**Background**

Crews who work on energised 10 kV overhead lines do it from a bucket on an insulated boom, within arm's reach of the conductors. A builder of boom trucks wants a dual-arm robot with a torso base to take the bucket's place. It will fit the robot to the trucks of one utility and look after it there. Between jobs the robot stands in the workshop on a trolley, which is part of the delivery.

**Goals**

- Each arm carries 20 kg at its tool interface, anywhere within a reach of at least 1.5 m from the shoulder.
- The robot changes tools without a hand near it. It brings at least four tools of up to 5 kg, and turns a tool's own screw with at least 4 N m for as long as needed.
- At least two insulating barriers lie between a conductor and the boom. Each must pass a 20 kV proof test when wet.
- On a stop or a loss of power, both arms hold still under full load. The crew can then move an arm without drive power.
- Supply and controls can be reached from the robot's sides with hand tools.

**Constraints**

- The boom head holds the robot's back at two heights 560 mm apart, each with two vertical 20 mm pins at 200 mm centres. No electrical line runs down the boom.
- The robot weighs at most 350 kg on the boom.
- Parked on its trolley, it passes a gate 1.6 m wide and 2.0 m high.
- It works outdoors, in rain.
- Volume is 50 a year. This is a premium product: safety and uptime come before price, but hard tooling will not pay back.
- The maker builds special machines in small series and does not lay up glass fibre.

---

**What the line and the load ask for**

Two demands pull against each other. Insulation wants length between the conductor and the first metal, and length multiplies the 20 kg. The worst case for the joints is an arm stretched level with a full load. The worst case for insulation is two arms on two phases in rain.

**Where to break the path to the boom**

One option is a metal tool at the wrist, with all insulation at the base. The flange sits only 111 mm beyond the crossing of the last two wrist axes, so the links would have to span 1.39 m to reach 1.5 m, and metal joints would work beside the conductors. Two such arms on two phases would also leave only the base insulators between them.

I put the first barrier at the tool: a laminate rod, 47 mm outside and 35 mm inside, with 265 mm bare between its metal ends. The second is an insulator under each arm. One shared insulator would leave the arms joined by metal. Each is 110 mm high with two grooves 30 mm deep, so its outer surface path is 110 + 4 × 30 = 230 mm. Plastic covers over epoxy-coated links guard against a brush with a wire.

**Arm lengths**

The rod's tip lies 745 mm from the crossing of the last two wrist axes. Links of 440 and 518 mm bring the reach to 1.70 m, so a conductor at 1.5 m can be worked with the elbow bent. Each arm has six axes: base, shoulder, elbow and three wrist axes. Both arms use the same pieces.

**Torque, axis by axis**

At full stretch the payload alone gives 20 × 9.81 × 1.70 = 334 N m at the shoulder, 248 N m at the elbow (1.26 m) and 146 N m at the wrist (0.745 m). With my estimate of the arm's own weight, the totals are 629, 388 and 173 N m.

| Joint | Strain-wave reducer | Rated / peak | Motor, through the gear at 75% | Brake, through the gear |
|---|---|---|---|---|
| Base, shoulder | size 40, 160:1 | 382 / 841 N m | 6 N m gives 720 | 8 N m gives 1,280 |
| Elbow | size 32, 160:1 | 178 / 484 N m | 3.6 N m gives 432 | 4 N m gives 640 |
| Three wrist axes | size 25, 120:1 | 87 / 217 N m | 2.1 N m gives 189 | 3 N m gives 360 |

One size smaller fails: size 32 peaks at 484 N m where the shoulder needs 629, and size 25 at 217 where the elbow needs 388. But the chosen reducers carry the stretched load only under their peak rating, not their rated torque. Larger ones don't fit the joint cases as drawn, so until those grow the controller times that pose.

Power is short too. The elbow at 120°/s would need 388 × 2.09 / 0.75 = 1.08 kW from a 750 W motor, so the loaded elbow moves more slowly, and so does the wrist.

**A tool lock with no wire**

An electric or pneumatic latch would need a wire or hose along the rod and would bridge it. Instead, three balls in the coupler's nose hold the tool, and a cam keeps them out. A sprung ring locks the cam. In a dock, two fixed pins lift that ring 4 mm against about 95 N, the last wrist axis turns 60°, and the balls let go. No sensor reports the lock, so the arm proves it by trying the turn again.

A geared motor above the rod turns the tool's screw through a 20 mm laminate shaft. With 20 kg on a level rod, the bending at the holder is 196 N × 0.428 m = 84 N m, or 13.5 MPa in the 45.8 mm spigot.

Four docks stand in front of the chest, with a smaller open holder, not a dock, at the side. The docks' axes lie 64 mm ahead of the beam's foremost face, so an upright rod clears it.

**Torso and boom**

Eight M8 screws on a 172 mm circle hold each end of an insulator. At 841 N m the most loaded one pulls 4 × 841 / (8 × 0.172) = 2.4 kN, about 5 MPa of shear in the laminate's thread. Preload comes on top and the laminate creeps, so the thread and its tightening torque have to be tested before release. The deck above the frame is 25 mm aluminium, pocketed from below to 7 mm.

Four slotted aluminium posts held only by their end screws would rack under two stretched arms. A 6 mm plate on each side makes a shear wall of them. Two steel channels across the rear posts take the boom's pins. With both arms out, each sees about (2 × 629 + 300 × 9.81 × 0.21) / 0.56 = 3.4 kN, shared by four M8 screws.

**Power, stop and cables**

With no line down the boom, the robot carries a 48 V, 50 Ah battery. Each arm is fed through a 30 kV isolating converter and its bus crosses by fibre, so the lead through the base insulator, in its 30 kV sheath, has no metal path to the torso.

Two 6 mm² cores and a bus lead lie side by side, 13.8 mm across, in the joints' 17 mm centre tubes. The harness is held on both sides of the first five axes and twists between. The last axis turns ±360° and has a slip ring.

A stop opens two contactors and drops the brake supply, so all twelve brakes close. For each arm a release unit with its own battery has one hold-to-run button per axis.

Two fans move 100 m³/h through the cabinet, which 300 W warm by about 9 K.

**Making fifty a year**

Joint cases and elbow bends are aluminium castings with sand cores, bored and epoxy coated. Three cartridge sizes serve all twelve joints; their housings, flanges and shafts are turned. Large covers and body skins are ABS sheet, formed hot. Small, deep shapes such as wrist covers and cheeks are sintered PA12. Frame and trolley are sawn profile.

Rods, drive shafts and insulators are turned from bought epoxy-glass stock, since we lay up no glass fibre. It wears the tools, but phenolic laminate takes up water and would depend on its paint: an unseen scratch could make a wet rod conduct. Paint still seals the cut fibres, so a scratched rod has to be resealed.

Reducers, motors, brakes, encoders, battery, controllers, sensors and castors are bought.

**Assembly and service**

The trolley comes first, then the frame with its electrics, the deck with insulators and pedestals, the skins, the rack and the doors. Each joint is built as a cartridge and pushed into its case. The links join from base to wrist with the harness threaded on the way, and the covers close last.

The battery lifts about 30 mm over the side plate's sill and slides out through a lower door. A joint's board lies behind one cap, but reaching it means cutting the cover's silicone seam and filling it again. The hood's ears lie under the towers, so the nuts of its sensors can't be reached until arms and towers are off. That costs uptime and stays open: the hood needs a hatch in its rear face.

**Check against the brief**

- Reach of 1.5 m: met, 1.70 m.
- 20 kg within that reach: met for short holds, under the reducers' peaks. Missed for long ones: the elbow's mean-torque limit allows about 0.85 m beyond it, so with a level upper arm the load must stay within about 1.29 m of the shoulder. The wrist's allows about 0.6 m, so the rod can't stay level for long either. The elbow and first two wrist axes need joints one size up, with mean limits of 586 and 281 N m against 388 and 173. Their extra 3.0 kg at the elbow and 3.7 kg at the wrist, cases not counted, add (3.0 × 0.44 + 3.7 × 0.96) × 9.81 = 48 N m to a shoulder that at 1.5 m is already at its own 586, so it needs a larger joint too.
- Two barriers at 20 kV, wet: missed at the base, and to be tested at the rods. The weak place is inside the towers round the insulators, where the pedestal's rim comes within 5 mm of the plastic wall and the deck is 110 mm further down. With that plastic wet, 5 mm of air at 3 kV/mm holds only 15 kV, and the 1.5 mm between lid and pedestal only 4.5 kV, so the towers' walls and lids must stand further from the pedestals and from the arms' base covers, 4 mm above the lids, whose skirts must grow to keep rain out of the wider holes. The gap has to be worked out, and widens the chest.
- Tool change without a hand: to be tested, since only a trial turn proves the lock.
- Four tools of 5 kg: met, with four docks. Tools, rack and latching push load one side with up to 45 N m, or 1.5 kN in each of two M8 screws.
- 4 N m at the tool's screw: met in torque, 5 N m rated. How long the motor keeps it up in the heat of its holder isn't shown, and needs a long run under load.
- Holding on a stop: met. The brakes hold 2.0, 1.6 and 2.1 times the stretched load.
- Moving an arm without drive power: provided for every axis, to be tested. An open brake lets a loaded arm sink, so a way to bear it must be worked out first.
- Access from the sides: two doors on each side open on the battery, controllers and computers. The safety relay and fuse block hang under the middle of the deck, about 0.3 m in and above the opening, so reaching them is to be tested. The same goes for the main fuse, contactors, converter, network switch, radio bridge and braking resistor, which stand wholly ahead of the side plates' windows. If a tool doesn't get there, the units must move nearer to the doors, or windows and doors must grow, for which the chest's side pods have to be cut back.
- Boom pins: met, with 20.5 mm holes at 200 mm centres and 560 mm between levels.
- 350 kg on the boom: to be weighed. The budget is 320 kg with the trolley and 260 kg without; the robot may come to about 298 kg. The larger elbows' and wrists' reducers, motors and brakes add about 13 kg, which leaves 350 − 298 − 13 = 39 kg for their cases, the larger shoulders and the wider chest. Four tools of 5 kg would take 20 of that; whether they count is a question for the buyer.
- Gate: met as drawn. Parked, it is about 1.45 m wide over the wrists and 1.72 m high over the elbows. The larger joints widen it, so its width has to be measured again.
- Rain: to be tested. Seams, hoods and shaft seals are there, but several rely on sealant applied by hand.
- Cost: not costed.

**To do next**

The model below still lacks these three changes, and each holds up its release:

1. Work out the towers' gap and redraw them, with the base covers' skirts, then proof-test both barriers wet.
2. Size the shoulder for the heavier arm, then enlarge it with the elbow and the first two wrist joints.
3. Give the hood its hatch.

design.py (build123d, millimetres) builds the pieces and their assembly, and ends with product, the parts list, where each made piece names the folder of its shop programs. Part 1 of 5:

FILE: design.py
"""Two-arm robot for live-line work on 10 kV overhead lines, parked on its workshop trolley."""
import math
from collections import defaultdict
from contextlib import contextmanager, nullcontext
from dataclasses import dataclass
from functools import cache
from itertools import groupby

from build123d import *


# ---- Arms: axes and parked pose
BASE_X, BASE_Y, SHOULDER_Z = 328, 140, 1546  # where axes 1 and 2 cross
UPPER_ARM, FOREARM = 440, 518
WRIST_IN, WRIST_BACK = 191, 158  # axis 5 from the arm's plane; axis 6 from axis 4
SWING, LIFT, DROOP = 28.5, 11, 61  # arm plane outward; upper arm above level; forearm below level

# ---- Arm covers; "n" is measured inward from the arm's plane
COVER_WALL, SEAM, FORM_DRAFT = 3, 0.6, 1.5
SHOULDER_R, ELBOW_R, WRIST_R = 105.5, 93.5, 73
UPPER_R, UPPER_N, FORE_R, FORE_N = 77, 201, 67, 40
SEAM_N, SEAM_GAP = 111, 1.5  # outer links end at SEAM_N, inner links begin a gap further in
ARM_BLEND, TEE_BLEND = 18, 7
DRUM_ENDS = {"shoulder": (SHOULDER_R, 295, 19, 8, 0), "elbow": (ELBOW_R, 254, 42, 17, 13), "wrist": (WRIST_R, -35, 35, 7, 0),
             "base": (SHOULDER_R, 116, 35, 5, 0)}  # radius, n, cone, rise, slant
DRUM_AXES = {"base": (0, -1), "shoulder": (0, -1), "elbow": (UPPER_ARM, 1), "wrist": (FOREARM, 1)}  # x in the link; the side away from the link
BASE_SKIRT = 110  # below axis 2
BUMPERS = {"shoulder": (75, 80, 46), "elbow": (76, 68, 50), "wrist": (58, 50, 36)}  # window radius, tongue width, tongue tip past the centre
BUMPER_FOOT, BUMPER_RIM, BUMPER_SKIN, BUMPER_GROOVE = 0.8, 3.5, 2, (0.8, 0.6)
BEND_CREASE, RIM_BREAK = SEAM_N - FORE_N - FORE_R, 1.6
BEND_X = ELBOW_R + BEND_CREASE  # the forearm's bend fans out about this place on the elbow's seam
BEND_ROWS = [(0, 187, 93.5, 0), (9, 187, 92.5, 0), (18, 186.5, 89, 14), (27, 185, 84, 21), (36, 180, 79, 21), (45, 172.5, 75, 24), (55, 160, 72, 26),
             (65, 147.5, 69.5, 23),
             (77, 137.5, 67.6, 12), (90, 134, 67, 0)]  # angle, width, half height, lean of the wall
TEE_COVERS = {"wrist 2": (WRIST_R, 80, 82, 0, WRIST_IN - SEAM_N - SEAM_GAP),
              "wrist 3": (WRIST_R, 83, 64, 9, WRIST_BACK - 80 - SEAM_GAP)}  # radius, front, rear, slant of the rear, branch
TEE_CROWN, TEE_NECK = 7, 2.5  # chamfer at the closed end; how much thinner the branch is
COVER_BOSS_D, COVER_RECESS_D, COVER_BOSS_IN, COVER_GRIP, COVER_RIB = 8.4, 6, 6.6, 6, 4
TEE_RIBS = (-45, 25, -12)  # two ribs round the housing, which bear on foam tape, and one along it
TEE_SCREWS = {"wrist 2": (1, -66, 66), "wrist 3": (-1, -66, 34)}  # the half with the heads; two screws along the drum
RING_W, BOND = 16, 0.1
BED, BLOCK_SEAT, TAPE_T = 0.8, 1.2, 1.5  # adhesive between seam block and casting; depth of the block's milled seat; foam tape under the wrist covers
PEG_D, PEG_L, PEG_DEPTH = 4, 10, 2.5  # the plastic peg that sets each ring and seam block
RING_SCREWS = {"lid": (24, 156), "shell": (204, 246)}  # degrees from the seam's inward side
BLOCK_SCREWS = {"base": (-60, -16, 24, 90), "shoulder": (-16, 24), "elbow": (24,), "wrist": (24,)}  # the lid's above the seam; the shell's below it
UPPER_RINGS, FORE_RINGS = (140, 312), (142, 272, 410)
SEAM_BLOCKS = {"base": (-70, 70), "shoulder": (135, 270), "elbow": (135, 218), "wrist": (-10, 92)}  # along their drums

# ---- Joint cartridges, with z from the housing's front face to its rear
@dataclass(frozen=True)
class Size:
    gear: int  # size of the strain wave reducer
    ratio: int
    radius: float  # housing, outside
    length: float
    gear_d: float
    gear_end: float
    foot: float  # motor housing's flange
    gear_pcd: float
    gear_m: int
    roller_r: float  # crossed-roller race
    flex_r: float
    out_pcd: float
    out_m: int
    spoke_m: int
    count: int  # screws in the output's circle, and places round its spigot
    spigot: float
    socket: float  # depth of the socket that takes the spigot
    stator_d: float
    stack: float
    rotor_d: float
    rotor_bore: float
    barrel_r: float
    plate_m: int
    brake_d: float
    brake_h: float
    lead_r: float  # where the three phase leads pass the bearing plate
    lead_d: float
    lead_hole: float
    dish: float  # radius of the cap's flat

    shoulder = property(lambda j: j.gear_end + j.foot)
    stator_z = property(lambda j: j.shoulder + 4)
    barrel_end = property(lambda j: j.stator_z + j.stack + 4)
    plate_end = property(lambda j: j.barrel_end + 8)
    brake_end = property(lambda j: j.plate_end + j.brake_h)
    board_z = property(lambda j: j.brake_end + ENCODER_H)
    cap_z = property(lambda j: j.board_z + BOARD_T + BOARD_ROOM)
    front_bearing = property(lambda j: j.gear_end - 4)
    rear_bearing = property(lambda j: j.barrel_end - 2)
    shaft_end = property(lambda j: j.brake_end + 5.5)
    post = property(lambda j: j.brake_h - BRAKE_EAR + HEAD_Z)
    plate_pcd = property(lambda j: j.stator_d / 2 + j.barrel_r)
    register_r = property(lambda j: j.radius - 8)
    wire_r = property(lambda j: (j.barrel_r + j.radius - CAST_WALL) / 2 + 0.5)  # between motor and housing
    cap_pcd = property(lambda j: 2 * j.radius - 8.5)
    face = property(lambda j: GEAR_FRONT - FLANGE_GAP - j.socket - FLANGE_LAND)  # the output flange's outer face


LARGE = Size(40, 160, 94, 168, 170, 56, 8, 158, 6, 72, 51, 122, 8, 6, 12, 140, 20, 115, 34, 72, 56, 67, 4, 76, 21, 45, 4.3, 11, 40)
MEDIUM = Size(32, 160, 79, 131, 142, 42, 6, 132, 5, 59, 41, 100, 6, 5, 10, 115, 16, 94, 26, 60, 48, 56, 4, 70, 14, 41, 3.2, 8.5, 40)
SMALL = Size(25, 120, 62, 134, 110, 36, 5, 102, 4, 45.5, 32, 77, 5, 4, 8, 90, 14, 76, 26, 50, 40, 45, 3, 62, 16, 34, 2.4, 6.5, 35)
GEAR_FRONT, FLANGE_LAND, FLANGE_GAP = 9, 9, 1  # output ring's face; flange inside the housing; gap between two links
GEAR_RING_Z, GEAR_COUNT, WAVE_Z, WAVE_H = 16, 12, 14, 12
SEAL_W = 7
BEARING_ID, BEARING_OD, BEARING_W, PRELOAD_H = 35, 47, 7, 1  # 6807, and the fitted height of its wave spring
SNAP_T, SNAP_W, SNAP_SLOT, SHAFT_GROOVE, BORE_GROOVE = 1.5, 2.3, 1.6, 33.9, 48.2  # snap rings SW 35 and SB 47: their section, and their grooves' width and diameters
SHAFT_BORE, HUB_D, HUB_FLATS = 24, 34, 32
TUBE_OD, TUBE_ID = 22, 17
TUBE_SEAL, TUBE_BEARING = (TUBE_OD, 28, 4), (20, 27, 4)  # in the rotor shaft's front and rear end; 6704
MOTOR_TRACK, OUTPUT_TRACK, TRACK_Z, HEAD_Z, ENCODER_H = (25, 32.5), (14.5, 22.5), 8.5, 9, 14  # encoder: radii of its scales; heights above the brake
BOARD_D, BOARD_HOLE, BOARD_T, POST_PCD, BRAKE_EAR = 94, 20, 2, 83, 3
BOARD_SOCKETS = {"centre": (-31.5, 0), "edge": (25, 0), "brake": (0, -36), "encoder": (-12, -36), "tool": (35, 21)}  # keyed plugs; the first two latch
BOARD_STUDS = {"+48V": (32, 10.5), "GND": (32, -10.5), "U": (-11, 36), "V": (0, 36), "W": (11, 36)}  # screw terminals for ring lugs
PLUG_H, STUD_H, SLIP_RING_L, BOARD_ROOM = 7.5, 7, 26, 24  # the room is between board and cap
BRIDGE_Y, SINK_SIZE, SINK_PITCH, GAP_PAD_T = 17.5, (47, 10), 30, 2.5  # the row of transistors, and the block that takes their heat to the cap
CORE_D, BUS_D = 4.8, 4  # fine-stranded silicone cores of 6 mm2; the lead with CAN pair, stop lines and release lines
CORE_Y, CORE_Z, TIE_BED = 4.5, STUD_H + 2, 1.5  # the cores lie beside the bus lead, and level over the board; thickness of what they are tied to
TIE_W, TIE_T, SADDLE_X, BUS_TIE, BUSH_PEG = 3.6, 1.2, 15, (-5, 4.3), (19, 2.8)  # ties on the bush: the cores' x, the bus lead's x and z; its peg's x and diameter
TAB_TIE_Z, TAB_SCREWS, TAB_W = 11, (-16, 7), 21  # the tie bracket on the bearing plate, from the cores beside the motor
CAP_T, CAP_FLAT_T, CAP_SPIGOT, CAP_CORD, CAP_SCREW_ANGLES = 3, 2.5, 6, 1.5, (0, 120, 230)  # the screws stand unevenly, so that the cap fits in one position only
CAST_WALL, CAST_FILLET, CAST_STOCK = 6, 5, 2.5
FIT, SPIGOT_FIT, GLUE_GAP, BEARING_GRIP = 0.04, 0.1, 0.08, 0.015  # on the diameter: play of a pilot, of a large spigot, of a bonded seat; a bearing seat's interference
CARTRIDGE_FIT, LINK_FIT, BEARING_PLAY = 0.03, 0.06, 0.02  # play of reducer and motor in their common bore (H7/h6), of an output spigot, of a bearing ring that slides
SHAFT_GRIP, PRINT_FIT = 0.01, 0.3  # a k5 seat over its bearing's bore; play of a sintered piece


@dataclass(frozen=True)
class Socket:
    d: float
    depth: float
    m: int
    count: int
    edge: float  # from the mouth to its screws
    wall: float
    clocked: bool = False  # one screw is left out, so that the link goes on in one position only

    outer = property(lambda s: s.d / 2 + s.wall)


def output_socket(j):
    return Socket(j.spigot, j.socket, j.spoke_m, j.count, j.socket - 1.25 * j.spoke_m, 8 if j is LARGE else 6, True)


# The link tubes are bonded in with epoxy, which 841 N m load to 3.3 MPa; their screws clock them and back the bond up
UPPER_SOCKET, BEND_SOCKET = Socket(96, 35, 6, 8, 20, 7), Socket(90, 30, 5, 8, 18, 6)
UPPER_TUBE_N, UPPER_TUBE_OD, UPPER_TUBE_ID = 186, 100, 78
FORE_TUBE_OD, FORE_TUBE_ID = 94, 78
SHOULDER_N, ELBOW_N, WRIST_BRANCH = 117, 111, 76  # housing fronts; wrist branch face from its axis
WRIST_N = WRIST_IN - WRIST_BRANCH - FLANGE_GAP
WRIST_FRONT = WRIST_BACK - WRIST_BRANCH - FLANGE_GAP
FORE_TUBE_N, BEND_BRANCH = WRIST_N - WRIST_FRONT, 98
HOUSINGS = {"Base": (LARGE, output_socket(LARGE), 84, SHOULDER_N - FLANGE_GAP), "Shoulder": (LARGE, UPPER_SOCKET, UPPER_TUBE_N - SHOULDER_N, 131),
            "Elbow": (MEDIUM, UPPER_SOCKET, UPPER_TUBE_N - ELBOW_N, 116), "Wrist": (SMALL, output_socket(SMALL), WRIST_FRONT, WRIST_BRANCH)}  # size, socket, branch z, branch face
WINDOW_D, SOCKET_LEDGE, HEAD_SINK = 34, 4, 0.8  # cable window between drum and branch
BEND_FRONT, BEND_RADIUS, BEND_TUBE_R = ELBOW_N - FLANGE_GAP, 52, 46
GEAR_SCREW, OUT_SCREW, SPOKE_SCREW = {40: 60, 32: 45, 25: 35}, {40: 35, 32: 30, 25: 25}, {40: 20, 32: 16, 25: 16}  # lengths by gear size
DOWEL_D, DOWEL_L, LEAD_ANGLE = 5, 16, 90

# ---- Tool rod; z from the front of the last housing, x toward the body's middle
FLANGE_STEPS = ((112, -20), (98, -30))
ISO_PCD, ISO_PILOT, ISO_M = 50, 31.5, 6  # tool flange ISO 9409-1-50-4-M6
ADAPTER_D, ADAPTER_NECK, ADAPTER_RIM, ADAPTER_DRAINS = 88, 70, 106, (-66, -56, 56, 66)
HEAD_D, HEAD_BORE, HEAD_TOP, HEAD_FLOOR, HEAD_END, HEAD_SCREW_Z = 112, 100, -53, -110, -118, -79
HOLDER_W, HOLDER_D, HOLDER_END, HOLDER_PITCH = 60, 64, -236, 44
TOOL_MOTOR_D, TOOL_MOTOR_L, TOOL_MOTOR_Z, TOOL_MOTOR_BORE, TOOL_MOTOR_PCD = 36, 92, -182, 42, 28
VENT_Z, VENT_L, VENT_W, VENT_X = (-128, -141, -154), 34, 7, -6
MOTOR_SEAT_T, MOTOR_LEDGE_D, DRAIN_D = 6, 38, 3.2
ROD_D, ROD_BORE, ROD_TOP, ROD_END = 47, 35, -196, -580
ROD_SOCKET, ROD_PINS, ROD_BOND = 46, (-208, -226), 0.2  # in the holder; the bond's gap on the diameter
ROD_HOLE_D, ROD_HOLE_FLOOR = 5.2, 19.5  # the blind holes for the screws' tips end this far from the axis
SLEEVE_D, SLEEVE_TOP, SLEEVE_FLANGE, SLEEVE_FLANGE_D, NOSE_TOP, NOSE_D, NOSE_END = 66, -501, -622, 84, -634, 42, -664
FLANGE_GROOVE = (81, -626, -629.5)  # root diameter, top, bottom
ROD_SCREW_Z, LATCH_RING_D, LATCH_RING_T, SKIRT_END, NOTCH_W, NOTCH_TOP = -548, 96, 3, -624.5, 8, -617
LOBE_H, LOBE_ANGLE, LOCK_PCD, INDEX_PCD, INDEX_BOSS_D = 7, 36, 78, 75, 11  # under the springs, and round the index pins
POST_D, POST_CAP_D, POST_CAP_H, POST_GRIP = 6, 11, 13, 23
SPRING_D, SPRING_WIRE, SPRING_COILS, SPRING_FREE, SPRING_H = 10, 1, 4, 18, 13  # each presses with 17 N, and with 32 when the ring is lifted
INDEX_D, INDEX_DEPTH, LATCH_LIFT, LATCH_STROKE, LATCH_PLAY = 4, 3.4, 4, 4.5, 0.3
LOCK_H, LOCK_TURN, LOCK_PIN_D, LOCK_PIN_L, LOCK_PIN_Z, LOCK_PLAY, SLOT_FLOOR = 10, 60, 6, 30, -617, 0.1, 10
NOSE_BORE, CAM_BORE, CAM_TOP, CAM_FLAT_H = 28, 16, -607, 22
BALL_D, BALL_Z, BALL_STROKE, BALL_MOUTH, BALL_LIP = 9, -652, 2, 8.5, 19.9  # the lip is the drill's cone, this far from the axis
NOSE_SEAL, ROD_SEAL = (15, NOSE_BORE, 5), (20, ROD_BORE, 7)
DRIVE_D, DRIVE_TOP, DRIVE_END, CUP_D, CUP_L, CUP_PIN_HOLE, BIT_BEARING = 20, -210, -584, 15, 18, 4.1, -601
TOOL_SHAFT_D, TOOL_SHAFT_L, KEY_W, KEYWAY_R, COUPLING_TOP = 10, 26, 3, 6.4, -192  # key DIN 6885 3 x 3
CAMERA_AT, CAMERA_TILT, CAMERA_SIZE = (-69, -198), 28, (28, 56, 78)
MARKER_Z = (-132, -182)
TOOL_DRIVER, TOOL_DRIVER_Z = (20, 44, 56), -156

# ---- Body
BODY_X, BODY_DEPTH, SHELL, SHELL_CHAMFER, HOT_BEND = 355, 340, 5, 20, 10
PLINTH_Z, SHELL_Z, FLOOR_T, DECK_Z, DECK_T = 290, 304, 12, 1271, 25
FLOOR_TOP, DECK_TOP = SHELL_Z + FLOOR_T, DECK_Z + DECK_T
CHEST_X, CHEST_LOW, POD_DEPTH, PRINT_WALL = 433, 1192, 86, 3
TOWER_IN, TOWER_H, TOWER_BEND, LID_T = 207, 130, 5, 6
TOWER_TOP = DECK_TOP + TOWER_H
TOWER_CHAMFER, HOOD_TOP, HOOD_GAP, HOOD_FOOT, POD_IN = 34, 1390, 2, 228, 320  # the gap to each tower is sealed; half width at the foot of the hood's bevel
HOOD_PATH = [(0, DECK_Z + 1), (0, 1305), (TOWER_CHAMFER, 1322), (TOWER_CHAMFER, HOOD_TOP), (BODY_DEPTH, HOOD_TOP), (BODY_DEPTH, DECK_Z + 1)]
UPSTAND, GLAND_Y, GLAND_M, GLAND_H = (168, 180, 8), 262, 25, 26  # bore, outside and height of the ring on each tower's lid; the gland in the deck
POST_X, SIDE_FRAME_T = 315, 6
POSTS = [(side * POST_X, y) for y in (31, 315) for side in (-1, 1)]
SIDE_FRAME_X, SIDE_FRAME_Z, SIDE_WINDOWS = POST_X + 20, (335, 480, 675, 920, 1185, 1250), ((345, 644), (705, 1130))  # inner face, screws, openings
DECK_RAIL_X, DECK_RAIL_SCREWS = 280, (-250, -95, 95, 250)
BULKHEAD_X, BULKHEAD_T, BULKHEAD_Z = 326, 6, (600, 1262)
SHELVES, SHELF_T, SHELF_SLOTS = (690, 960), 4, (115, 84, 6)  # y, pitch and number of the upper shelf's air slots
ENTRY_X, ENTRY_Y, ENTRY_PITCH, ENTRY_T = 306, 84, (16, 18), 6  # cable entry plates at the shelves' ends
INSULATOR_D, INSULATOR_H, INSULATOR_BORE, INSULATOR_PCD = 192, 110, 24, 172
INSULATOR_CUP, BASE_DOWEL = (140, 12), (8, 24)  # diameter and depth of the recess in each end
PANEL_T, PANEL_SPLIT, PANEL_STEP = 4, 882, 846
KICK = [(316, SHELL_Z), (304, 336), (294, 347, -8)]
FRONT_PANEL = [(186, 616, -52), (243, PANEL_SPLIT)]
FRONT_SCREWS = [(side * x, z) for x, z in ((99, 630), (120, 862)) for side in (-1, 1)]
BAND = [(335, PANEL_SPLIT + 1), (345, 990), (417, 1062), (417, 1293), (406, 1304), (246, 1304), (232, 1291)]
BAND_SCREWS, BAND_LOW_SCREWS = [(x, 1281) for x in (-144, 144)], [(x, 912) for x in (-205, 205)]
BEAM_X, BEAM_Y, BEAM_TOP, BEAM_LOW, TRIM_W, FASCIA_LOW, LIGHT_Z = 295, -108, 1172, 998, 24, 1067, 1058
BEAM_PATH = [(-PANEL_T, BEAM_TOP), (BEAM_Y, BEAM_TOP), (BEAM_Y, 1020), (-84, BEAM_LOW), (-PANEL_T, BEAM_LOW)]
RECESS_X, RECESS_TOP, RECESS_L = (188, 196), 1034, 20  # in the beam's lower edge: half widths, top, and length down the bevel
CHEEK_SIDE = [(-PANEL_T, 1238), (-26, 1238), (-112, 1174), (-112, 1014), (-72, 984), (-14, 912), (-PANEL_T, 912)]
BRACKET_X, BRACKET_W, BRACKET_T, BRACKET_SCREWS = 195, 50, 4, (1040, 1130)
GROMMET_HOLE = 11
LIDAR_D, LIDAR_Z, LIDAR_Y, LIDAR_STEM, LIDAR_T = 92, 1277, -70, 29, 5
RACK_Z, RACK_T, RACK_X, RACK_Y = 908, 10, (31, 391), (-200, -88)  # the docks stand 64 clear of the beam, for an upright rod
DOCKS, DOCK_Y, DOCK_PINS, DOCK_PIN_D, RACK_KNOBS = (92, 274), -176, 45, 7, [(x, y) for x in (184, 365) for y in (-163, -112)]
DOCK_SEAT, DOCK_THROAT, DOCK_PIN_H, DOCK_PEG = 68, 60, 24, 40  # a tool rests on the plate by a collar 79 x 3; under it are a boss 66 x 12 and a neck of 58
YOKE_Z, YOKE_T, YOKE_SCREWS = 872, 32, (244, 284)
YOKE_Y, YOKE_WEB, YOKE_POST_D = -78, 18, 30  # its back stands on two posts
SIDE_DOCK_Z, SIDE_DOCK_X = 940, (-594, -502)
DOORS = {"lower": (325, 660, (0,)), "upper": (685, 1183, (-160, 160))}  # bottom, top, latches from the middle
DOOR_W, DOOR_T, DOOR_OPEN, DOOR_LAP, HINGE_AT, LATCH_U = 190, 15, 80, 16, (360, 288), 146
WEATHER_Y, DOME_X, DOME_Y, DOME_R = 294, 164, 291, 42
BOOM_Z, BOOM_T, BOOM_WEB, BOOM_FLANGE, BOOM_PINS = (520, 1080), 5, 120, 60, (100, 36)
UNITS = {  # bought electrics: length, depth, height; the level they stand on; their places
    "Battery": ((520, 140, 250), FLOOR_TOP, [(0, 190)]), "Arm controller": ((230, 150, 170), SHELVES[0], [(-145, 195), (145, 195)]),
    "Contactor": ((46, 46, 60), SHELVES[0], [(-110, 66), (-10, 66)]), "Main fuse": ((70, 46, 34), SHELVES[0], [(-208, 66)]),
    "Converter": ((140, 60, 45), SHELVES[0], [(140, 66)]), "Computer": ((200, 140, 75), SHELVES[1], [(-145, 200), (145, 200)]),
    "Network switch": ((110, 60, 34), SHELVES[1], [(-190, 70)]), "Radio bridge": ((100, 60, 30), SHELVES[1], [(-20, 70)]),
    "Braking resistor": ((150, 40, 22), SHELVES[1], [(170, 70)]), "Brake release": ((130, 50, 70), SHELVES[1], [(-298, 198), (298, 198)]),
    "Arm isolator": ((180, 100, 90), DECK_Z, [(-228, 170), (228, 170)]), "Safety relay": ((117, 100, 45), DECK_Z, [(0, 170)]),
    "Fuse block": ((117, 60, 35), DECK_Z, [(0, 84)])}  # these hang under the deck, the isolators fore and aft
EAR, EAR_T = 18, 3

# ---- Trolley, of 40 x 80 profile with 8 mm slots
RAIL_TOP, OUTER_RAIL_X, INNER_RAIL_X = 200, 612, 204
TROLLEY_FRONT, TROLLEY_REAR = -465, 1020
CROSS_Y, SHORT_CROSS_Y, MIDDLE_CROSS_Y, UPRIGHT_Y, UPRIGHT_TOP, TOP_CROSS_Y = (-425, 680, 920), -12, 275, (600, 1000), 1233, 680
RAIL_SINK, RAIL_TAP = 13, 26
GUSSET, CASTOR_D, CASTOR_TRAIL = 78, 125, 38
PAD_Y, PAD_W, PAD_T, RISER_Y, RISER_W = (58, 330), 106, 22, (84, 320), 84
PAD_BOLT_Y = (100, 300)  # before and behind the battery, reached through the lower doors

# ---- Screws: ISO metric coarse
PITCH = {3: 0.5, 4: 0.7, 5: 0.8, 6: 1, 8: 1.25, 10: 1.5, 12: 1.75}
CLEARANCE = {3: 3.4, 4: 4.5, 5: 5.5, 6: 6.6, 8: 9, 10: 11, 12: 13.5}
CAP_HEAD = {3: 5.5, 4: 7, 5: 8.5, 6: 10, 8: 13, 10: 16}
BUTTON_HEAD = {3: 5.7, 4: 7.6, 5: 9.5, 6: 10.5, 8: 14}
WAVE_WASHER = (6.4, 12, 0.5)  # M6: bore, outside, thickness when flat
HEX_KEY = {3: 2.5, 4: 3, 5: 4, 6: 5, 8: 6, 10: 8}


# ================================================================ Features that many pieces share
UP, DOWN = (Align.CENTER, Align.CENTER, Align.MIN), (Align.CENTER, Align.CENTER, Align.MAX)


def sin(degrees):
    return math.sin(math.radians(degrees))


def cos(degrees):
    return math.cos(math.radians(degrees))


def tan(degrees):
    return math.tan(math.radians(degrees))


def outline(points, plane=Plane.XY):
    """A closed sketch through points; a third number breaks that corner, by a chamfer or, if negative, a radius."""
    points = [p for k, p in enumerate(points) if p[:2] != points[k - 1][:2]]
    if sum(a[0] * b[1] - b[0] * a[1] for a, b in zip(points, points[1:] + points[:1])) < 0:
        points = points[::-1]
    with BuildSketch(plane) as sketch:
        Polygon(*(p[:2] for p in points), align=None)
        for x, y, size in (p for p in points if len(p) > 2 and p[2]):
            corner = sketch.vertices().sort_by_distance((x, y, 0))[0]
            chamfer(corner, size) if size > 0 else fillet(corner, -size)
    return sketch.sketch


def section(points):
    """Half of a round piece's section, as (radius, z)."""
    return outline(points, Plane.XZ)


def band(r0, r1, z0, z1, edge=0):
    return section([(r0, z0, edge), (r1, z0, edge), (r1, z1, edge), (r0, z1, edge)])


def panel(x0, x1, y0, y1, corner=0, plane=Plane.XY):
    return outline([(x0, y0, corner), (x1, y0, corner), (x1, y1, corner), (x0, y1, corner)], plane)


def mirrored(half):
    """The points of an outline that is symmetric about x = 0."""
    return [*half, *((-p[0], *p[1:]) for p in reversed(half) if p[0])]


def spot(point, out=(0, 0, 1)):
    """A place on a face: its z points out of the material."""
    return Plane(point, z_dir=out).location


def bolt_circle(pcd, count, z, out=1, start=0):
    return [spot((pcd / 2 * cos(a), pcd / 2 * sin(a), z), (0, 0, out)) for a in (start + 360 * k / count for k in range(count))]


def spokes(radius, count, z, start=None):
    """Places round a cylinder; the first is half a pitch from x."""
    start = 180 / count if start is None else start
    return [spot((radius * cos(a), radius * sin(a), z), (cos(a), sin(a), 0)) for a in (start + 360 * k / count for k in range(count))]


def drill(places, d, depth):
    with Locations(*places):
        Cylinder(d / 2, depth, align=DOWN, mode=Mode.SUBTRACT)


def tap(places, m, depth):
    """A blind thread with its deeper core hole."""
    drill(places, m, depth)
    drill(places, m - PITCH[m], depth + 1.6 * PITCH[m] + 0.3 * m)


def counterbore(places, m, head_depth, depth):
    drill(places, CLEARANCE[m], depth)
    drill(places, CAP_HEAD[m] + 1, head_depth)


def countersink(places, m, depth):
    drill(places, CLEARANCE[m], depth)
    with Locations(*places):
        Cone(m / 2, 1.12 * m, 0.62 * m, align=DOWN, mode=Mode.SUBTRACT)


def sink_holes(places, m, depth):
    """Countersunk holes in a curved face, whose heads lie just under it."""
    drill(places, CLEARANCE[m], depth)
    with Locations(*moved(places, 1.5)):
        Cone(m / 2, 1.12 * m + 1.5, 0.62 * m + 1.5, align=DOWN, mode=Mode.SUBTRACT)


def strip(path, thickness, radius, plane):
    """The section of a bent sheet: path is its left-hand face, radius the inside of every bend."""
    points = [Vector(p) for p in path]
    ways = [(b - a).normalized() for a, b in zip(points, points[1:])]
    rights = [Vector(w.Y, -w.X) for w in ways]
    left, right = [path[0]], [tuple(points[0] + rights[0] * thickness)[:2]]
    for k in range(1, len(path) - 1):
        outer = ways[k - 1].cross(ways[k]).Z < 0
        across = points[k] + (rights[k - 1] + rights[k]) * (thickness / (1 + rights[k - 1].dot(rights[k])))
        left.append((*path[k], -radius - thickness * outer))
        right.append((across.X, across.Y, -radius - thickness * (not outer)))
    return outline([*left, path[-1], tuple(points[-1] + rights[-1] * thickness)[:2], *right[::-1]], plane)


def across_y(y):
    """The plane y = const, with x and z as its axes; its normal is -y."""
    return Plane.XZ.offset(-y)


def on_front(points, y):
    return [spot((x, y, z), (0, -1, 0)) for x, z in points]


def on_rear(points, y):
    return [spot((x, y, z), (0, 1, 0)) for x, z in points]


def on_top(points, z):
    return [spot((x, y, z)) for x, y in points]


def on_underside(points, z):
    return [spot((x, y, z), (0, 0, -1)) for x, y in points]


def moved(places, out):
    return [at * Pos(0, 0, out) for at in places]


def hexagon(flats, plane=Plane.XY):
    return outline([(flats / 2 / cos(30) * cos(a), flats / 2 / cos(30) * sin(a)) for a in range(0, 360, 60)], plane)


def double_d(d, flats, z):
    with BuildSketch(Plane.XY.offset(z)) as sketch:
        Circle(d / 2)
        Rectangle(d + 2, flats, mode=Mode.INTERSECT)
    return sketch.sketch


def oval(radius, z, slant, x=0):
    """Where a slanted plane cuts a cylinder about z."""
    with BuildSketch(Plane((x, 0, z), (cos(slant), 0, -sin(slant)), (sin(slant), 0, cos(slant)))) as sketch:
        Ellipse(radius / cos(slant), radius) if slant else Circle(radius)
    return sketch.sketch


def crotches(part):
    """The edges in which two crossing cylinders meet."""
    return [e for e in part.edges() if e.geom_type not in (GeomType.LINE, GeomType.CIRCLE)]


@cache
def make_screw(name):
    kind, size = name.split()
    m, length = map(float, size.lstrip("M").split("x"))
    tip = min(0.12 * m, 0.6)
    shank = [(0, -length), (m / 2 - tip, -length), (m / 2, tip - length)]
    if kind == "ISO4762":
        top, head = m, [(m / 2, 0), (CAP_HEAD[m] / 2, 0), (CAP_HEAD[m] / 2, m, 0.1 * m)]
    elif kind == "ISO10642":
        top, head = 0, [(m / 2, -0.62 * m), (1.12 * m, 0)]
    elif kind == "ISO7380":
        top, head = 0.55 * m, [(m / 2, 0), (BUTTON_HEAD[m] / 2, 0), (BUTTON_HEAD[m] / 2, 0.1 * m), (0.38 * BUTTON_HEAD[m], 0.36 * m), (0.42 * m, 0.55 * m)]
    else:
        top, head = 0.83 * m, [(m / 2, 0), (0.95 * m, 0), (0.95 * m, 0.48 * m), (0.62 * m, 0.83 * m)]
        shank = [(0, -length), (0.1 * m, -length), (m / 2, 0.8 * m - length)]
    with BuildPart() as screw:
        revolve(section([*shank, *head, (0, top)]), Axis.Z)
        extrude(hexagon(HEX_KEY[m] if kind == "ISO4762" else 0.62 * m, Plane.XY.offset(top)), -0.4 * m, mode=Mode.SUBTRACT)
    return screw.part


@cache
def make_set_screw(m, length):
    with BuildPart() as screw:
        revolve(section([(0, -length), (m / 2, -length, 0.15 * m), (m / 2, 0), (0, 0)]), Axis.Z)
        extrude(hexagon(m / 2), -0.5 * m, mode=Mode.SUBTRACT)
    return screw.part


@cache
def make_shaft_seal(bore, outside, width):
    r0, r1 = bore / 2 - 0.15, outside / 2 + 0.04
    with BuildPart() as seal:
        revolve(section([(r1, 0, 0.3), (r1, width, 0.3), (r1 - 1, width), (r1 - 1, 1.2), (r0 + 1.4, 1.2), (r0 + 1.2, width - 0.5), (r0, width - 1), (r0 + 0.5, 0)]), Axis.Z)
    return seal.part


@cache
def make_dowel(d, length):
    with BuildPart() as pin:
        revolve(section([(0, 0), (d / 2, 0, 0.1 * d), (d / 2, length, 0.1 * d), (0, length)]), Axis.Z)
    return pin.part


@cache
def make_ring(bore, outside, width, edge=0):
    with BuildPart() as ring:
        revolve(band(bore / 2, outside / 2, 0, width, edge), Axis.Z)
    return ring.part


@cache
def make_bearing_ring(bore, outside, width, outer):
    race = bore / 2 + (outside - bore) / 6
    with BuildPart() as ring:
        revolve(band(race + 0.05, outside / 2, 0, width, 0.3) if outer else band(bore / 2, race, 0, width, 0.3), Axis.Z)
    return ring.part


@cache
def make_o_ring(bore, cord):
    with BuildPart() as ring:
        Torus((bore + cord) / 2, cord / 2)
    return ring.part


# ================================================================ Joints and links
def gear_screws(j, z):
    return bolt_circle(j.gear_pcd, GEAR_COUNT, z, -1, 180 / GEAR_COUNT)


def output_screws(j, z):
    return bolt_circle(j.out_pcd, j.count, z, -1)


def output_dowel(j, z):
    return bolt_circle(j.out_pcd, 1, z, -1, 180 / j.count)


def plate_screws(j, z):
    return bolt_circle(j.plate_pcd, 3, z, 1, 20)


def tab_screws(x, z):
    return on_top([(x + TAB_SCREWS[0], side * TAB_SCREWS[1]) for side in (-1, 1)], z)


def board_posts(z):
    return bolt_circle(POST_PCD, 3, z, 1, 60)


def cap_screws(j, z):
    return [at for angle in CAP_SCREW_ANGLES for at in bolt_circle(j.cap_pcd, 1, z, 1, angle)]


def sink_screws(z):
    return on_top([(side * SINK_PITCH / 2, BRIDGE_Y) for side in (-1, 1)], z)


def socket_spokes(socket, radius):
    return spokes(radius, socket.count, -socket.edge)[socket.clocked:]


def socket_screws(socket, outer=None):
    """Radial screws of a socket whose mouth is z = 0 and whose floor lies toward -z."""
    return socket_spokes(socket, (outer or socket.outer) - HEAD_SINK * socket.m / 8)


def cut_socket(mouth, socket, outer=None):
    """The bore that takes a spigot, with its lead-in and its radial screws."""
    r = socket.d / 2
    revolve(mouth * section([(0, -socket.depth), (r, -socket.depth), (r, -0.6), (r + 0.6, 0), (0, 0)]), Axis(mouth.position, Plane(mouth).z_dir), mode=Mode.SUBTRACT)
    sink_holes([mouth * at for at in socket_screws(socket, outer)], socket.m, (outer or socket.outer) - r + 2)


def branch_mouth(z, x):
    return Plane((x, 0, z), (0, 0, 1), (1, 0, 0)).location


def ring_bore(j):
    return j.gear_pcd / 2 - j.gear_m - 0.5


def window_z(kind):
    j, _, b, _ = HOUSINGS[kind]
    return max(b + 10, j.shoulder + 26)


def housing_room(kind, stock=0, past=0):
    """The inside of a housing; with stock and past, its sand core."""
    j, socket, b, face = HOUSINGS[kind]
    seat, ring, wall, rim = j.gear_d / 2 - stock, ring_bore(j) - stock, j.radius - CAST_WALL, j.register_r - stock
    ring_end = j.shoulder + 3.2 * j.gear_m + 3
    with BuildPart() as room:
        with Locations(branch_mouth(b, 0)):
            Cylinder(socket.d / 2 - SOCKET_LEDGE, face + past, align=UP)
        Cylinder(j.radius - 1, 2 * j.length, rotation=(0, 0, 180), mode=Mode.SUBTRACT)
        with Locations(branch_mouth(window_z(kind), 0)):
            Cylinder(WINDOW_D / 2, j.radius + 1, align=UP)
        revolve(Rot(0, 0, 180) * section([(0, -past), (seat, -past), (seat, j.shoulder - stock, -0.8 * stock), (ring, j.shoulder - stock),
                                          (ring, ring_end - stock), (wall, ring_end + wall - ring - stock, -6),
                                          (wall, j.length - 14), (rim, j.length - 12 + stock), (rim, j.length + past), (0, j.length + past)]), Axis.Z)
    return room.part


def housing_outside(kind, stock=0):
    j, socket, b, face = HOUSINGS[kind]
    return Pos(0, 0, b) * tee_body(j.radius, socket.outer, CAST_FILLET, b + stock, j.length - b + stock, face + stock)


def block_seats(kind):
    """The flats, opposite the branch, on which the seam blocks sit."""
    front, inward = {"Base": (-HOUSINGS["Base"][2], 1), "Shoulder": (SHOULDER_N, 1), "Elbow": (ELBOW_N, 1), "Wrist": (WRIST_N, -1)}[kind]
    return [spot((BLOCK_SEAT - HOUSINGS[kind][0].radius, 0, (n - front) * inward), (-1, 0, 0)) for n in SEAM_BLOCKS[kind.lower()]]


def housing(kind):
    """Insulated outside with epoxy powder."""
    j, socket, b, face = HOUSINGS[kind]
    with BuildPart() as part:
        add(housing_outside(kind))
        add(housing_room(kind), mode=Mode.SUBTRACT)
        for r, z, way in ((j.gear_d / 2, 0, 1), (j.register_r, j.length, -1)):  # lead-ins for the seal and the O-ring
            revolve(section([(r - 1, z), (r + 0.6, z), (r - 1, z + way * 1.6)]), Axis.Z, mode=Mode.SUBTRACT)
        cut_socket(branch_mouth(b, face), socket)
        tap(gear_screws(j, j.shoulder), j.gear_m, GEAR_SCREW[j.gear] - j.shoulder + GEAR_RING_Z + 1.5 * PITCH[j.gear_m])
        tap(cap_screws(j, j.length), 3, 6)
        for x, _, z in (at.position for at in block_seats(kind)):
            extrude(panel(x - 5, x, -30, 30, plane=Plane.XY.offset(z)), RING_W / 2 + BOND, both=True, mode=Mode.SUBTRACT)
        drill(block_seats(kind), PEG_D + BOND, PEG_DEPTH)
    return part.part


def make_base_housing():
    return housing("Base")


def make_shoulder_housing():
    return housing("Shoulder")


def make_elbow_housing():
    return housing("Elbow")


def make_wrist_housing():
    return housing("Wrist")


def bend_mouths():
    return Rot(180, 0, 0), branch_mouth(BEND_FRONT - FORE_TUBE_N, BEND_BRANCH)


def bend_body(wall=0, past=0):
    """The elbow casting's outside or, with wall, its core."""
    rise, (front, branch) = BEND_FRONT - FORE_TUBE_N - BEND_RADIUS, bend_mouths()
    tube = BEND_TUBE_R - wall
    with BuildPart() as part:
        with BuildSketch(Plane.XY.offset(rise)):
            Circle(tube)
        revolve(axis=Axis((BEND_RADIUS, 0, rise), (0, 1, 0)), revolution_arc=90)
        for mouth, socket, length in ((front, output_socket(MEDIUM), rise), (branch, BEND_SOCKET, BEND_BRANCH - BEND_RADIUS)):
            r = socket.d / 2 - SOCKET_LEDGE if wall else socket.outer
            knee = -socket.depth - (1 if wall else 5)
            far = [(tube, -length), (0, -length)] if wall else [(tube - 5, -length - 9), (0, -length - 9)]
            revolve(mouth * section([(0, past), (r, past), (r, knee), *far]), Axis(mouth.position, Plane(mouth).z_dir))
    return part.part


def make_elbow_bend():
    with BuildPart() as part:
        add(bend_body())
        add(bend_body(CAST_WALL, 1), mode=Mode.SUBTRACT)
        for mouth, socket in zip(bend_mouths(), (output_socket(MEDIUM), BEND_SOCKET)):
            cut_socket(mouth, socket)
    return part.part


UPPER_TUBE_X = (HOUSINGS["Shoulder"][3] - UPPER_SOCKET.depth, UPPER_ARM - HOUSINGS["Elbow"][3] + UPPER_SOCKET.depth)
FORE_TUBE_X = (BEND_BRANCH - BEND_SOCKET.depth, FOREARM - WRIST_BRANCH + SMALL.socket)


def link_tube(span, outside, bore, near, far, rings):
    """near, far: the sockets that take its ends, of one diameter."""
    length, r = span[1] - span[0], (near.d - SPIGOT_FIT) / 2
    z0, z1 = near.depth + 0.5, length - far.depth - 0.5
    with BuildPart() as tube:
        revolve(section([(bore / 2, 0), (r, 0, 0.6), (r, z0), (outside / 2, z0), (outside / 2, z1), (r, z1), (r, length, 0.6), (bore / 2, length)]), Axis.Z)
        for socket, mouth in ((near, Pos(0, 0, near.depth)), (far, Pos(0, 0, length - far.depth) * Rot(0, 180, 0))):
            drill([mouth * at for at in socket_spokes(socket, r)], socket.m, r - bore / 2 + 1)
        drill([spot((-outside / 2, 0, x - span[0]), (-1, 0, 0)) for x in rings], PEG_D + BOND, PEG_DEPTH)
    return tube.part


def make_upper_arm_tube():
    return link_tube(UPPER_TUBE_X, UPPER_TUBE_OD, UPPER_TUBE_ID, UPPER_SOCKET, UPPER_SOCKET, UPPER_RINGS)


def make_forearm_tube():
    return link_tube(FORE_TUBE_X, FORE_TUBE_OD, FORE_TUBE_ID, BEND_SOCKET, output_socket(SMALL), FORE_RINGS)


def output_flange(j):
    r, pilot, recess, seat = (j.spigot - LINK_FIT) / 2, j.flex_r - FIT / 2, j.flex_r - 8, (TUBE_OD + GLUE_GAP) / 2
    with BuildPart() as flange:
        revolve(section([(recess, j.face, 1), (r, j.face, 1), (r, GEAR_FRONT, 0.5), (pilot, GEAR_FRONT), (pilot, GEAR_FRONT + 2.5, 0.5),
                         (seat, GEAR_FRONT + 2.5, 0.5), (seat, 3),
                         (TUBE_ID / 2, 3), (TUBE_ID / 2, 0, 1.5), (recess, 0)]), Axis.Z)
        counterbore(output_screws(j, j.face), j.out_m, j.out_m + 1, GEAR_FRONT - j.face)
        drill(output_dowel(j, j.face), DOWEL_D, GEAR_FRONT - j.face)
        tap([Pos(0, 0, -FLANGE_GAP) * at for at in socket_spokes(output_socket(j), r)], j.spoke_m, j.spoke_m + 8)
    return flange.part


def centre_tube(j):
    """Turns with the output, carries its encoder ring and keeps the cable off the rotor shaft, in which it has a seal and a bearing."""
    journal, shoulder, end = (TUBE_BEARING[0] - BEARING_PLAY) / 2, j.shaft_end - TUBE_BEARING[2], j.board_z - 0.7
    with BuildPart() as tube:
        revolve(section([(TUBE_ID / 2, 3, 0.5), (TUBE_OD / 2, 3, 0.5), (TUBE_OD / 2, shoulder, 0.4), (journal, shoulder), (journal, end, 0.4), (TUBE_ID / 2, end, 0.5)]), Axis.Z)
    return tube.part


def motor_housing(j):
    """The front bearing's outer ring stands between a lip and a snap ring."""
    bore, seat, rim = (j.stator_d + GLUE_GAP) / 2, (BEARING_OD + BEARING_PLAY) / 2, (j.gear_d - CARTRIDGE_FIT) / 2
    groove, lip = j.front_bearing - SNAP_SLOT, j.front_bearing + BEARING_W
    with BuildPart() as part:
        revolve(section([(seat, groove - 2, 0.5), (seat + 4, groove - 2, 0.5), (seat + 4, j.gear_end), (rim, j.gear_end, 0.5), (rim, j.shoulder, 0.5),
                         (j.barrel_r, j.shoulder), (j.barrel_r, j.barrel_end, 0.5),
                         (bore, j.barrel_end, 0.5), (bore, j.stator_z), (bore - 2, j.stator_z), (bore - 2, j.shoulder), (seat - 2, j.shoulder, 0.5),
                         (seat - 2, lip), (seat, lip)]), Axis.Z)
        revolve(band(seat - 1, BORE_GROOVE / 2, groove, j.front_bearing), Axis.Z, mode=Mode.SUBTRACT)
        drill(gear_screws(j, j.gear_end), CLEARANCE[j.gear_m], j.foot)
        tap(plate_screws(j, j.barrel_end), j.plate_m, 9.5)
    return part.part


def bearing_plate(j):
    """The rear bearing floats in it, against a wave spring."""
    pilot, seat, top = (j.stator_d + GLUE_GAP - CARTRIDGE_FIT) / 2, (BEARING_OD + BEARING_PLAY) / 2, j.rear_bearing + BEARING_W + PRELOAD_H
    with BuildPart() as plate:
        revolve(section([(seat, j.barrel_end - 1.5, 0.5), (pilot - 6, j.barrel_end - 1.5), (pilot - 5, j.barrel_end - 2.5),
                         (pilot, j.barrel_end - 2.5, 0.5), (pilot, j.barrel_end), (j.barrel_r, j.barrel_end), (j.barrel_r, j.plate_end, 0.5),
                         (seat - 2, j.plate_end), (seat - 2, top), (seat, top)]), Axis.Z)
        drill(plate_screws(j, j.plate_end), CLEARANCE[j.plate_m], 12)
        drill(board_posts(j.plate_end) + tab_screws(j.wire_r, j.plate_end), 3, 12)
        drill(bolt_circle(2 * j.lead_r, 1, j.plate_end, 1, LEAD_ANGLE), j.lead_hole, 12)
    return plate.part


def rotor_shaft(j):
    """The front bearing's inner ring stands between a collar and a snap ring: that bearing takes the wave generator's thrust, 422 N at most, either way."""
    hub, seat, rotor, collar = HUB_D / 2 - 0.02, (BEARING_ID + SHAFT_GRIP) / 2, (j.rotor_bore - GLUE_GAP) / 2, BEARING_ID / 2 + 1
    end, stop, brake_seat = j.shaft_end, j.stator_z + j.stack, j.plate_end + 1
    seal, race = TUBE_SEAL[1] / 2, (TUBE_BEARING[1] - BEARING_GRIP) / 2
    with BuildPart() as shaft:
        revolve(section([(SHAFT_BORE / 2, WAVE_Z + TUBE_SEAL[2]), (seal, WAVE_Z + TUBE_SEAL[2]), (seal, WAVE_Z, 0.3), (hub, WAVE_Z, 0.5),
                         (hub, WAVE_Z + WAVE_H), (seat, WAVE_Z + WAVE_H + 1), (seat, j.front_bearing + BEARING_W), (collar, j.front_bearing + BEARING_W),
                         (collar, j.stator_z), (rotor, j.stator_z, 0.4), (rotor, stop), (rotor + 2, stop), (rotor + 2, stop + 1.2), (collar, stop + 1.2),
                         (collar, j.rear_bearing), (seat, j.rear_bearing), (seat, brake_seat - 1), (hub, brake_seat), (hub, end, 0.5),
                         (race, end, 0.3), (race, end - TUBE_BEARING[2]), (SHAFT_BORE / 2, end - TUBE_BEARING[2])]), Axis.Z)
        revolve(band(SHAFT_GROOVE / 2, collar, j.front_bearing - SNAP_SLOT, j.front_bearing), Axis.Z, mode=Mode.SUBTRACT)
        for z0, z1 in ((WAVE_Z, WAVE_Z + WAVE_H), (brake_seat, end)):  # flats for the wave generator, and for brake hub and encoder ring
            for side in (1, -1):
                extrude(panel(-10, 10, side * HUB_FLATS / 2, side * HUB_D, plane=Plane.XY.offset(z0)), z1 - z0, mode=Mode.SUBTRACT)
    return shaft.part


def cap_groove(j):
    return j.register_r - 0.8 * CAP_CORD, j.length - CAP_SPIGOT + 1.6, j.length - CAP_SPIGOT + 3.8


def joint_cap(j):
    r, z, (root, z0, z1), top = j.register_r - 0.05, j.length, cap_groove(j), j.cap_z + CAP_FLAT_T
    with BuildPart() as cap:
        revolve(section([(0, j.cap_z), (j.dish, j.cap_z), (r - 4, z), (r - 4, z - CAP_SPIGOT), (r, z - CAP_SPIGOT, 0.5), (r, z0), (root, z0), (root, z1),
                         (r, z1), (r, z), (j.radius - 0.5, z),
                         (j.radius - 0.5, z + CAP_T, 0.3), (r - 3, z + CAP_T), (j.dish + 1, top), (0, top)]), Axis.Z)
        countersink(cap_screws(j, z + CAP_T), 3, CAP_T)
        countersink(sink_screws(top), 3, CAP_FLAT_T)
    return cap.part


def sink_plan(z):
    length, width = SINK_SIZE
    return panel(-length / 2, length / 2, BRIDGE_Y - width / 2, BRIDGE_Y + width / 2, -2, Plane.XY.offset(z))


def make_heat_block():
    """Screwed to the cap on heat paste, it presses the gap pad on the bridge and its copper; z = 0 is the board's top."""
    with BuildPart() as block:
        extrude(sink_plan(GAP_PAD_T), BOARD_ROOM - GAP_PAD_T)
        tap(sink_screws(BOARD_ROOM), 3, 7)
    return block.part


def make_gap_pad():
    with BuildPart() as pad:
        extrude(sink_plan(0), GAP_PAD_T)
    return pad.part


def make_large_output_flange():
    return output_flange(LARGE)


def make_medium_output_flange():
    return output_flange(MEDIUM)


def make_small_output_flange():
    return output_flange(SMALL)


def make_large_centre_tube():
    return centre_tube(LARGE)


def make_medium_centre_tube():
    return centre_tube(MEDIUM)


def make_small_centre_tube():
    return centre_tube(SMALL)


def make_large_motor_housing():
    return motor_housing(LARGE)


def make_medium_motor_housing():
    return motor_housing(MEDIUM)


def make_small_motor_housing():
    return motor_housing(SMALL)


def make_large_bearing_plate():
    return bearing_plate(LARGE)


def make_medium_bearing_plate():
    return bearing_plate(MEDIUM)


def make_small_bearing_plate():
    return bearing_plate(SMALL)


def make_large_rotor_shaft():
    return rotor_shaft(LARGE)


def make_medium_rotor_shaft():
    return rotor_shaft(MEDIUM)


def make_small_rotor_shaft():
    return rotor_shaft(SMALL)


def make_large_joint_cap():
    return joint_cap(LARGE)


def make_medium_joint_cap():
    return joint_cap(MEDIUM)


def make_small_joint_cap():
    return joint_cap(SMALL)

def make_driver_board():
    with BuildPart() as board:
        with BuildSketch():
            Circle(BOARD_D / 2)
            Circle(BOARD_HOLE / 2, mode=Mode.SUBTRACT)
        extrude(amount=BOARD_T)
        drill(board_posts(BOARD_T), 3.2, BOARD_T)
        drill(on_top(BOARD_STUDS.values(), BOARD_T), 4.2, BOARD_T)
        drill(on_top([(BUSH_PEG[0], 0)], BOARD_T), BUSH_PEG[1] + PRINT_FIT, BOARD_T)
    return board.part


# ---- Bought parts of a cartridge
def roller_race(j, r):
    mid = (GEAR_RING_Z + j.gear_end - 4) / 2
    return [(r, mid - 3), (r + 2, mid), (r, mid + 3)]


def make_flexspline(j):
    """Hat-shaped flexspline with the crossed-roller bearing's outer ring."""
    r, rim = j.roller_r + 0.03, (j.gear_d - CARTRIDGE_FIT) / 2
    with BuildPart() as part:
        revolve(section([(rim, GEAR_RING_Z, 0.4), (rim, j.gear_end, 0.4), (j.flex_r - 1, j.gear_end), (j.flex_r - 1, WAVE_Z - 1), (j.flex_r - 0.05, WAVE_Z - 1),
                         (j.flex_r - 0.05, j.gear_end - 2), (r, j.gear_end - 2), *roller_race(j, r)[::-1], (r, GEAR_RING_Z)]), Axis.Z)
        drill(gear_screws(j, GEAR_RING_Z), CLEARANCE[j.gear_m], j.gear_end)
    return part.part


def make_circular_spline(j):
    """Rigid ring with the crossed-roller bearing's inner ring."""
    r = j.roller_r - 0.03
    with BuildPart() as part:
        revolve(section([(j.flex_r, GEAR_FRONT, 0.4), (r, GEAR_FRONT, 0.4), *roller_race(j, r), (r, j.gear_end - 4), (j.flex_r, j.gear_end - 4)]), Axis.Z)
        drill(output_screws(j, GEAR_FRONT), j.out_m, 2 * j.out_m + 2)
        drill(output_dowel(j, GEAR_FRONT), DOWEL_D, DOWEL_L / 2)
    return part.part


def make_wave_generator(j):
    r, z0, z1 = j.flex_r - 1.05, WAVE_Z, WAVE_Z + WAVE_H
    with BuildPart() as part:
        revolve(section([(0, z0), (r - 8, z0), (r - 7, z0 + 1.5), (r - 2, z0 + 1.5), (r - 1, z0), (r, z0), (r, z1), (r - 1, z1), (r - 2, z1 - 1.5),
            (r - 7, z1 - 1.5), (r - 8, z1), (0, z1)]), Axis.Z)
        extrude(double_d(HUB_D, HUB_FLATS + FIT, z0), WAVE_H, mode=Mode.SUBTRACT)
    return part.part


def make_stator(j):
    r0, r1, z0, z1 = j.rotor_d / 2 + 0.5, j.stator_d / 2, j.stator_z, j.stator_z + j.stack
    with BuildPart() as part:
        revolve(section([(r0, z0), (r0 + 1.5, z0), (r0 + 1.5, z0 - 3, 1), (r1 - 3, z0 - 3, 1), (r1 - 3, z0), (r1, z0, 0.4), (r1, z1 - 3), (r1 - 3, z1 - 3),
            (r1 - 3, z1, 1), (r0 + 1.5, z1, 1), (r0 + 1.5, z1 - 3), (r0, z1 - 3)]), Axis.Z)
    return part.part


def make_rotor(j):
    with BuildPart() as part:
        revolve(band(j.rotor_bore / 2, j.rotor_d / 2, j.stator_z, j.stator_z + j.stack, 0.4), Axis.Z)
    return part.part


def make_brake(j):
    z0, z1, r = j.plate_end, j.brake_end, j.brake_d / 2
    with BuildPart() as part:
        revolve(section([(20, z0), (r, z0), (r, z1, 0.8), (20, z1), (20, z1 - 2), (r - 4, z1 - 2), (r - 4, z1 - 4.2), (20, z1 - 4.2)]), Axis.Z)
        with BuildSketch(Plane.XY.offset(z0)):
            with PolarLocations((r - 1 + POST_PCD / 2 + 3.4) / 2, 3, 60):
                Rectangle(POST_PCD / 2 + 4.4 - r, 9)
        extrude(amount=BRAKE_EAR)
        drill(board_posts(z0 + BRAKE_EAR), CLEARANCE[3], BRAKE_EAR)
    return part.part


def make_brake_disc(j):
    """The disc floats on a hub, which sits on the shaft's flats and is held by the encoder ring; drawn as one."""
    z0, z1, r = j.plate_end + 1, j.brake_end, j.brake_d / 2 - 4.5
    with BuildPart() as part:
        revolve(section([(0, z0), (19.5, z0), (19.5, z1 - 4.1), (r, z1 - 4.1), (r, z1 - 2.1), (19.5, z1 - 2.1), (19.5, z1), (0, z1)]), Axis.Z)
        extrude(double_d(HUB_D, HUB_FLATS + FIT, z0), z1 - z0, mode=Mode.SUBTRACT)
    return part.part


def motor_ring_screw(radius):
    return spokes(radius, 1, 3, 90)


def output_ring_screws(radius):
    return spokes(radius, 4, TRACK_Z + 2.4, 0)[:2]


@cache
def make_motor_encoder():
    """The encoder's z = 0 is the brake's back. Its scales have poles 1.5 and 2 wide, whose field has died away 3 from them; the heads read 6 and more from the other ring."""
    bore, (inner, outer) = HUB_D / 2, MOTOR_TRACK
    with BuildPart() as ring:
        revolve(section([(bore, 0, 0.3), (19.3, 0), (19.3, 0.5), (outer, 0.5), (outer, TRACK_Z), (inner, TRACK_Z), (inner, 6), (bore, 6)]), Axis.Z)
        drill(motor_ring_screw(outer), 3, outer - bore + 1)
    return ring.part


@cache
def make_output_encoder():
    """Its hub stands on the centre tube's bearing."""
    bore, (inner, outer) = TUBE_BEARING[0] / 2, OUTPUT_TRACK
    with BuildPart() as ring:
        revolve(section([(bore, 5.5), (bore + 1, 5.5), (bore + 1, 6.5), (outer, 6.5), (outer, TRACK_Z), (inner, TRACK_Z), (inner, ENCODER_H - 0.7),
            (bore, ENCODER_H - 0.7)]), Axis.Z)
        drill(output_ring_screws(inner), 3, inner - bore + 1)
    return ring.part


@cache
def make_encoder_head():
    """Reads both rings, and carries the driver board on three bosses."""
    with BuildPart() as head:
        with BuildSketch(Plane.XY.offset(HEAD_Z)):
            Circle(MOTOR_TRACK[1] + 3)
            with PolarLocations(POST_PCD / 2 - 4, 3, 60):
                SlotOverall(15, 7)
            Circle(OUTPUT_TRACK[0] + 1, mode=Mode.SUBTRACT)
        extrude(amount=2.5)
        with Locations(*board_posts(ENCODER_H)):
            Cylinder(3, ENCODER_H - HEAD_Z - 1, align=DOWN)
        drill(board_posts(ENCODER_H), 3.2, ENCODER_H - HEAD_Z)
    return head.part


def make_harness_bush():
    """Guides the harness over the edge of the board's hole, and takes its twist and pull: the cores are tied to the saddle, the bus lead to the post.
    A peg keeps it from turning; z = 0 is the board's top."""
    r, seat, half, foot = (BOARD_HOLE - PRINT_FIT) / 2, CORE_Z - CORE_D / 2, CORE_Y + CORE_D / 2, BUSH_PEG[0] + 1.6
    post, (near, far) = BUS_TIE[0] - BUS_D / 2, (SADDLE_X + side * (TIE_W / 2 + 0.6) for side in (-1, 1))
    lip = BUS_TIE[1] + TIE_W / 2 + 0.3
    with BuildPart() as bush:
        revolve(section([(TUBE_ID / 2, -BOARD_T), (r, -BOARD_T, 0.3), (r, 0), (r + 1.5, 0), (r + 1.5, 1.5), (TUBE_ID / 2, 1.5, -1.4)]), Axis.Z)
        extrude(outline([(r + 0.3, 0), (near, 0), (near, seat - TIE_BED), (far, seat - TIE_BED), (far, 0), (foot, 0), (foot, seat), (near + 0.6, seat),
                         (r + 0.3, seat - 1.6)], Plane.XZ), half, both=True)
        extrude(panel(near + 0.6, foot, seat, CORE_Z, plane=Plane.XZ), CORE_Y - CORE_D / 2, both=True)  # between the cores
        extrude(outline([(post, 1.5), (post, lip + 1.2), (post - 4, lip + 1.2), (post - 4, lip), (post - 3, lip), (post - 3, 0), (-TUBE_ID / 2 - 0.2, 0)], Plane.XZ),
            BUS_D / 2, both=True)
        with Locations((BUSH_PEG[0], 0, 0)):
            Cylinder(BUSH_PEG[1] / 2, BOARD_T, align=DOWN)
    return bush.part


TAB_PATH = [(-CORE_D / 2, TAB_TIE_Z + 6), (-CORE_D / 2, 0), (TAB_SCREWS[0] - 3.5, 0)]


def make_tie_bracket():
    """Holds the harness where it comes up beside the motor; the origin lies under the bus lead, on the bearing plate."""
    with BuildPart() as bracket:
        extrude(strip(TAB_PATH, TIE_BED, TIE_BED, Plane.XZ), TAB_W / 2, both=True)
        for side in (-1, 1):  # the tie lies in two notches
            extrude(panel(side * (CORE_Y + CORE_D / 2), side * TAB_W, TAB_TIE_Z - TIE_W / 2 - 0.4, TAB_TIE_Z + TIE_W / 2 + 0.4, plane=Plane.YZ), -6, mode=Mode.SUBTRACT)
        drill(tab_screws(0, TIE_BED), CLEARANCE[3], TIE_BED)
    return bracket.part


def make_cable_tie(d, spread, bed):
    """Drawn tight round cables that run along z, at y = -spread to spread, and round the bed behind them."""
    with BuildPart() as tie:
        for grow, mode in ((TIE_T, Mode.ADD), (0, Mode.SUBTRACT)):
            back, front, half = -d / 2 - bed - grow, d / 2 + grow, spread + d / 2 + grow
            extrude(outline([(back, -half, -grow), (front, -half, 0.1 - front), (front, half, 0.1 - front), (back, half, -grow)]), TIE_W / 2, both=True, mode=mode)
        extrude(panel(0.2 - d / 2, 3.6 - d / 2, half + 0.3, half + 4.6), TIE_W / 2 + 0.5, both=True)
    return tie.part


def make_snap_ring(bore):
    with BuildPart() as ring:
        revolve(band(bore / 2, bore / 2 + SNAP_W, -SNAP_T, 0), Axis.Z, 345)
    return ring.part


@cache
def make_slip_ring():
    """In the last joint it takes the bush's place and hangs into the centre tube."""
    r = (BOARD_HOLE - GLUE_GAP) / 2
    with BuildPart() as case:
        revolve(section([(0, 1.5), (r + 1.5, 1.5), (r + 1.5, 0), (r, 0), (r, -BOARD_T, 0.3), (7.75, -BOARD_T), (7.75, -SLIP_RING_L), (2.55, -SLIP_RING_L),
            (2.55, -20), (3.55, -20), (3.55, -14), (0, -14)]), Axis.Z)
    return case.part


@cache
def make_slip_ring_rotor():
    """Its rubber driving collar grips the centre tube."""
    r = TUBE_ID / 2 + 0.02
    with BuildPart() as rotor:
        revolve(section([(0, -14.05), (3.5, -14.05), (3.5, -19.95), (2.5, -19.95), (2.5, -SLIP_RING_L - 1), (r, -SLIP_RING_L - 1), (r, -SLIP_RING_L - 7, 1),
            (0, -SLIP_RING_L - 7)]), Axis.Z)
    return rotor.part


@cache
def make_cable_bung():
    """Shuts the last centre tube against rain from the rod head; z as in the joint."""
    r = TUBE_ID / 2 + 0.4
    with BuildPart() as bung:
        revolve(section([(2.5, -2), (r + 3, -2), (r + 3, 0), (r, 0), (r, 8, 1), (2.5, 8)]), Axis.Z)
    return bung.part


def make_lip_seal(j):
    r0, r1 = j.spigot / 2 - 0.15, j.gear_d / 2
    with BuildPart() as part:
        revolve(section([(r1, 1, 0.4), (r1, 1 + SEAL_W, 0.4), (r1 - 2, 1 + SEAL_W), (r1 - 2, 3), (r0 + 3, 3), (r0 + 2.5, 7), (r0, 6), (r0 + 1.2, 1)]), Axis.Z)
    return part.part
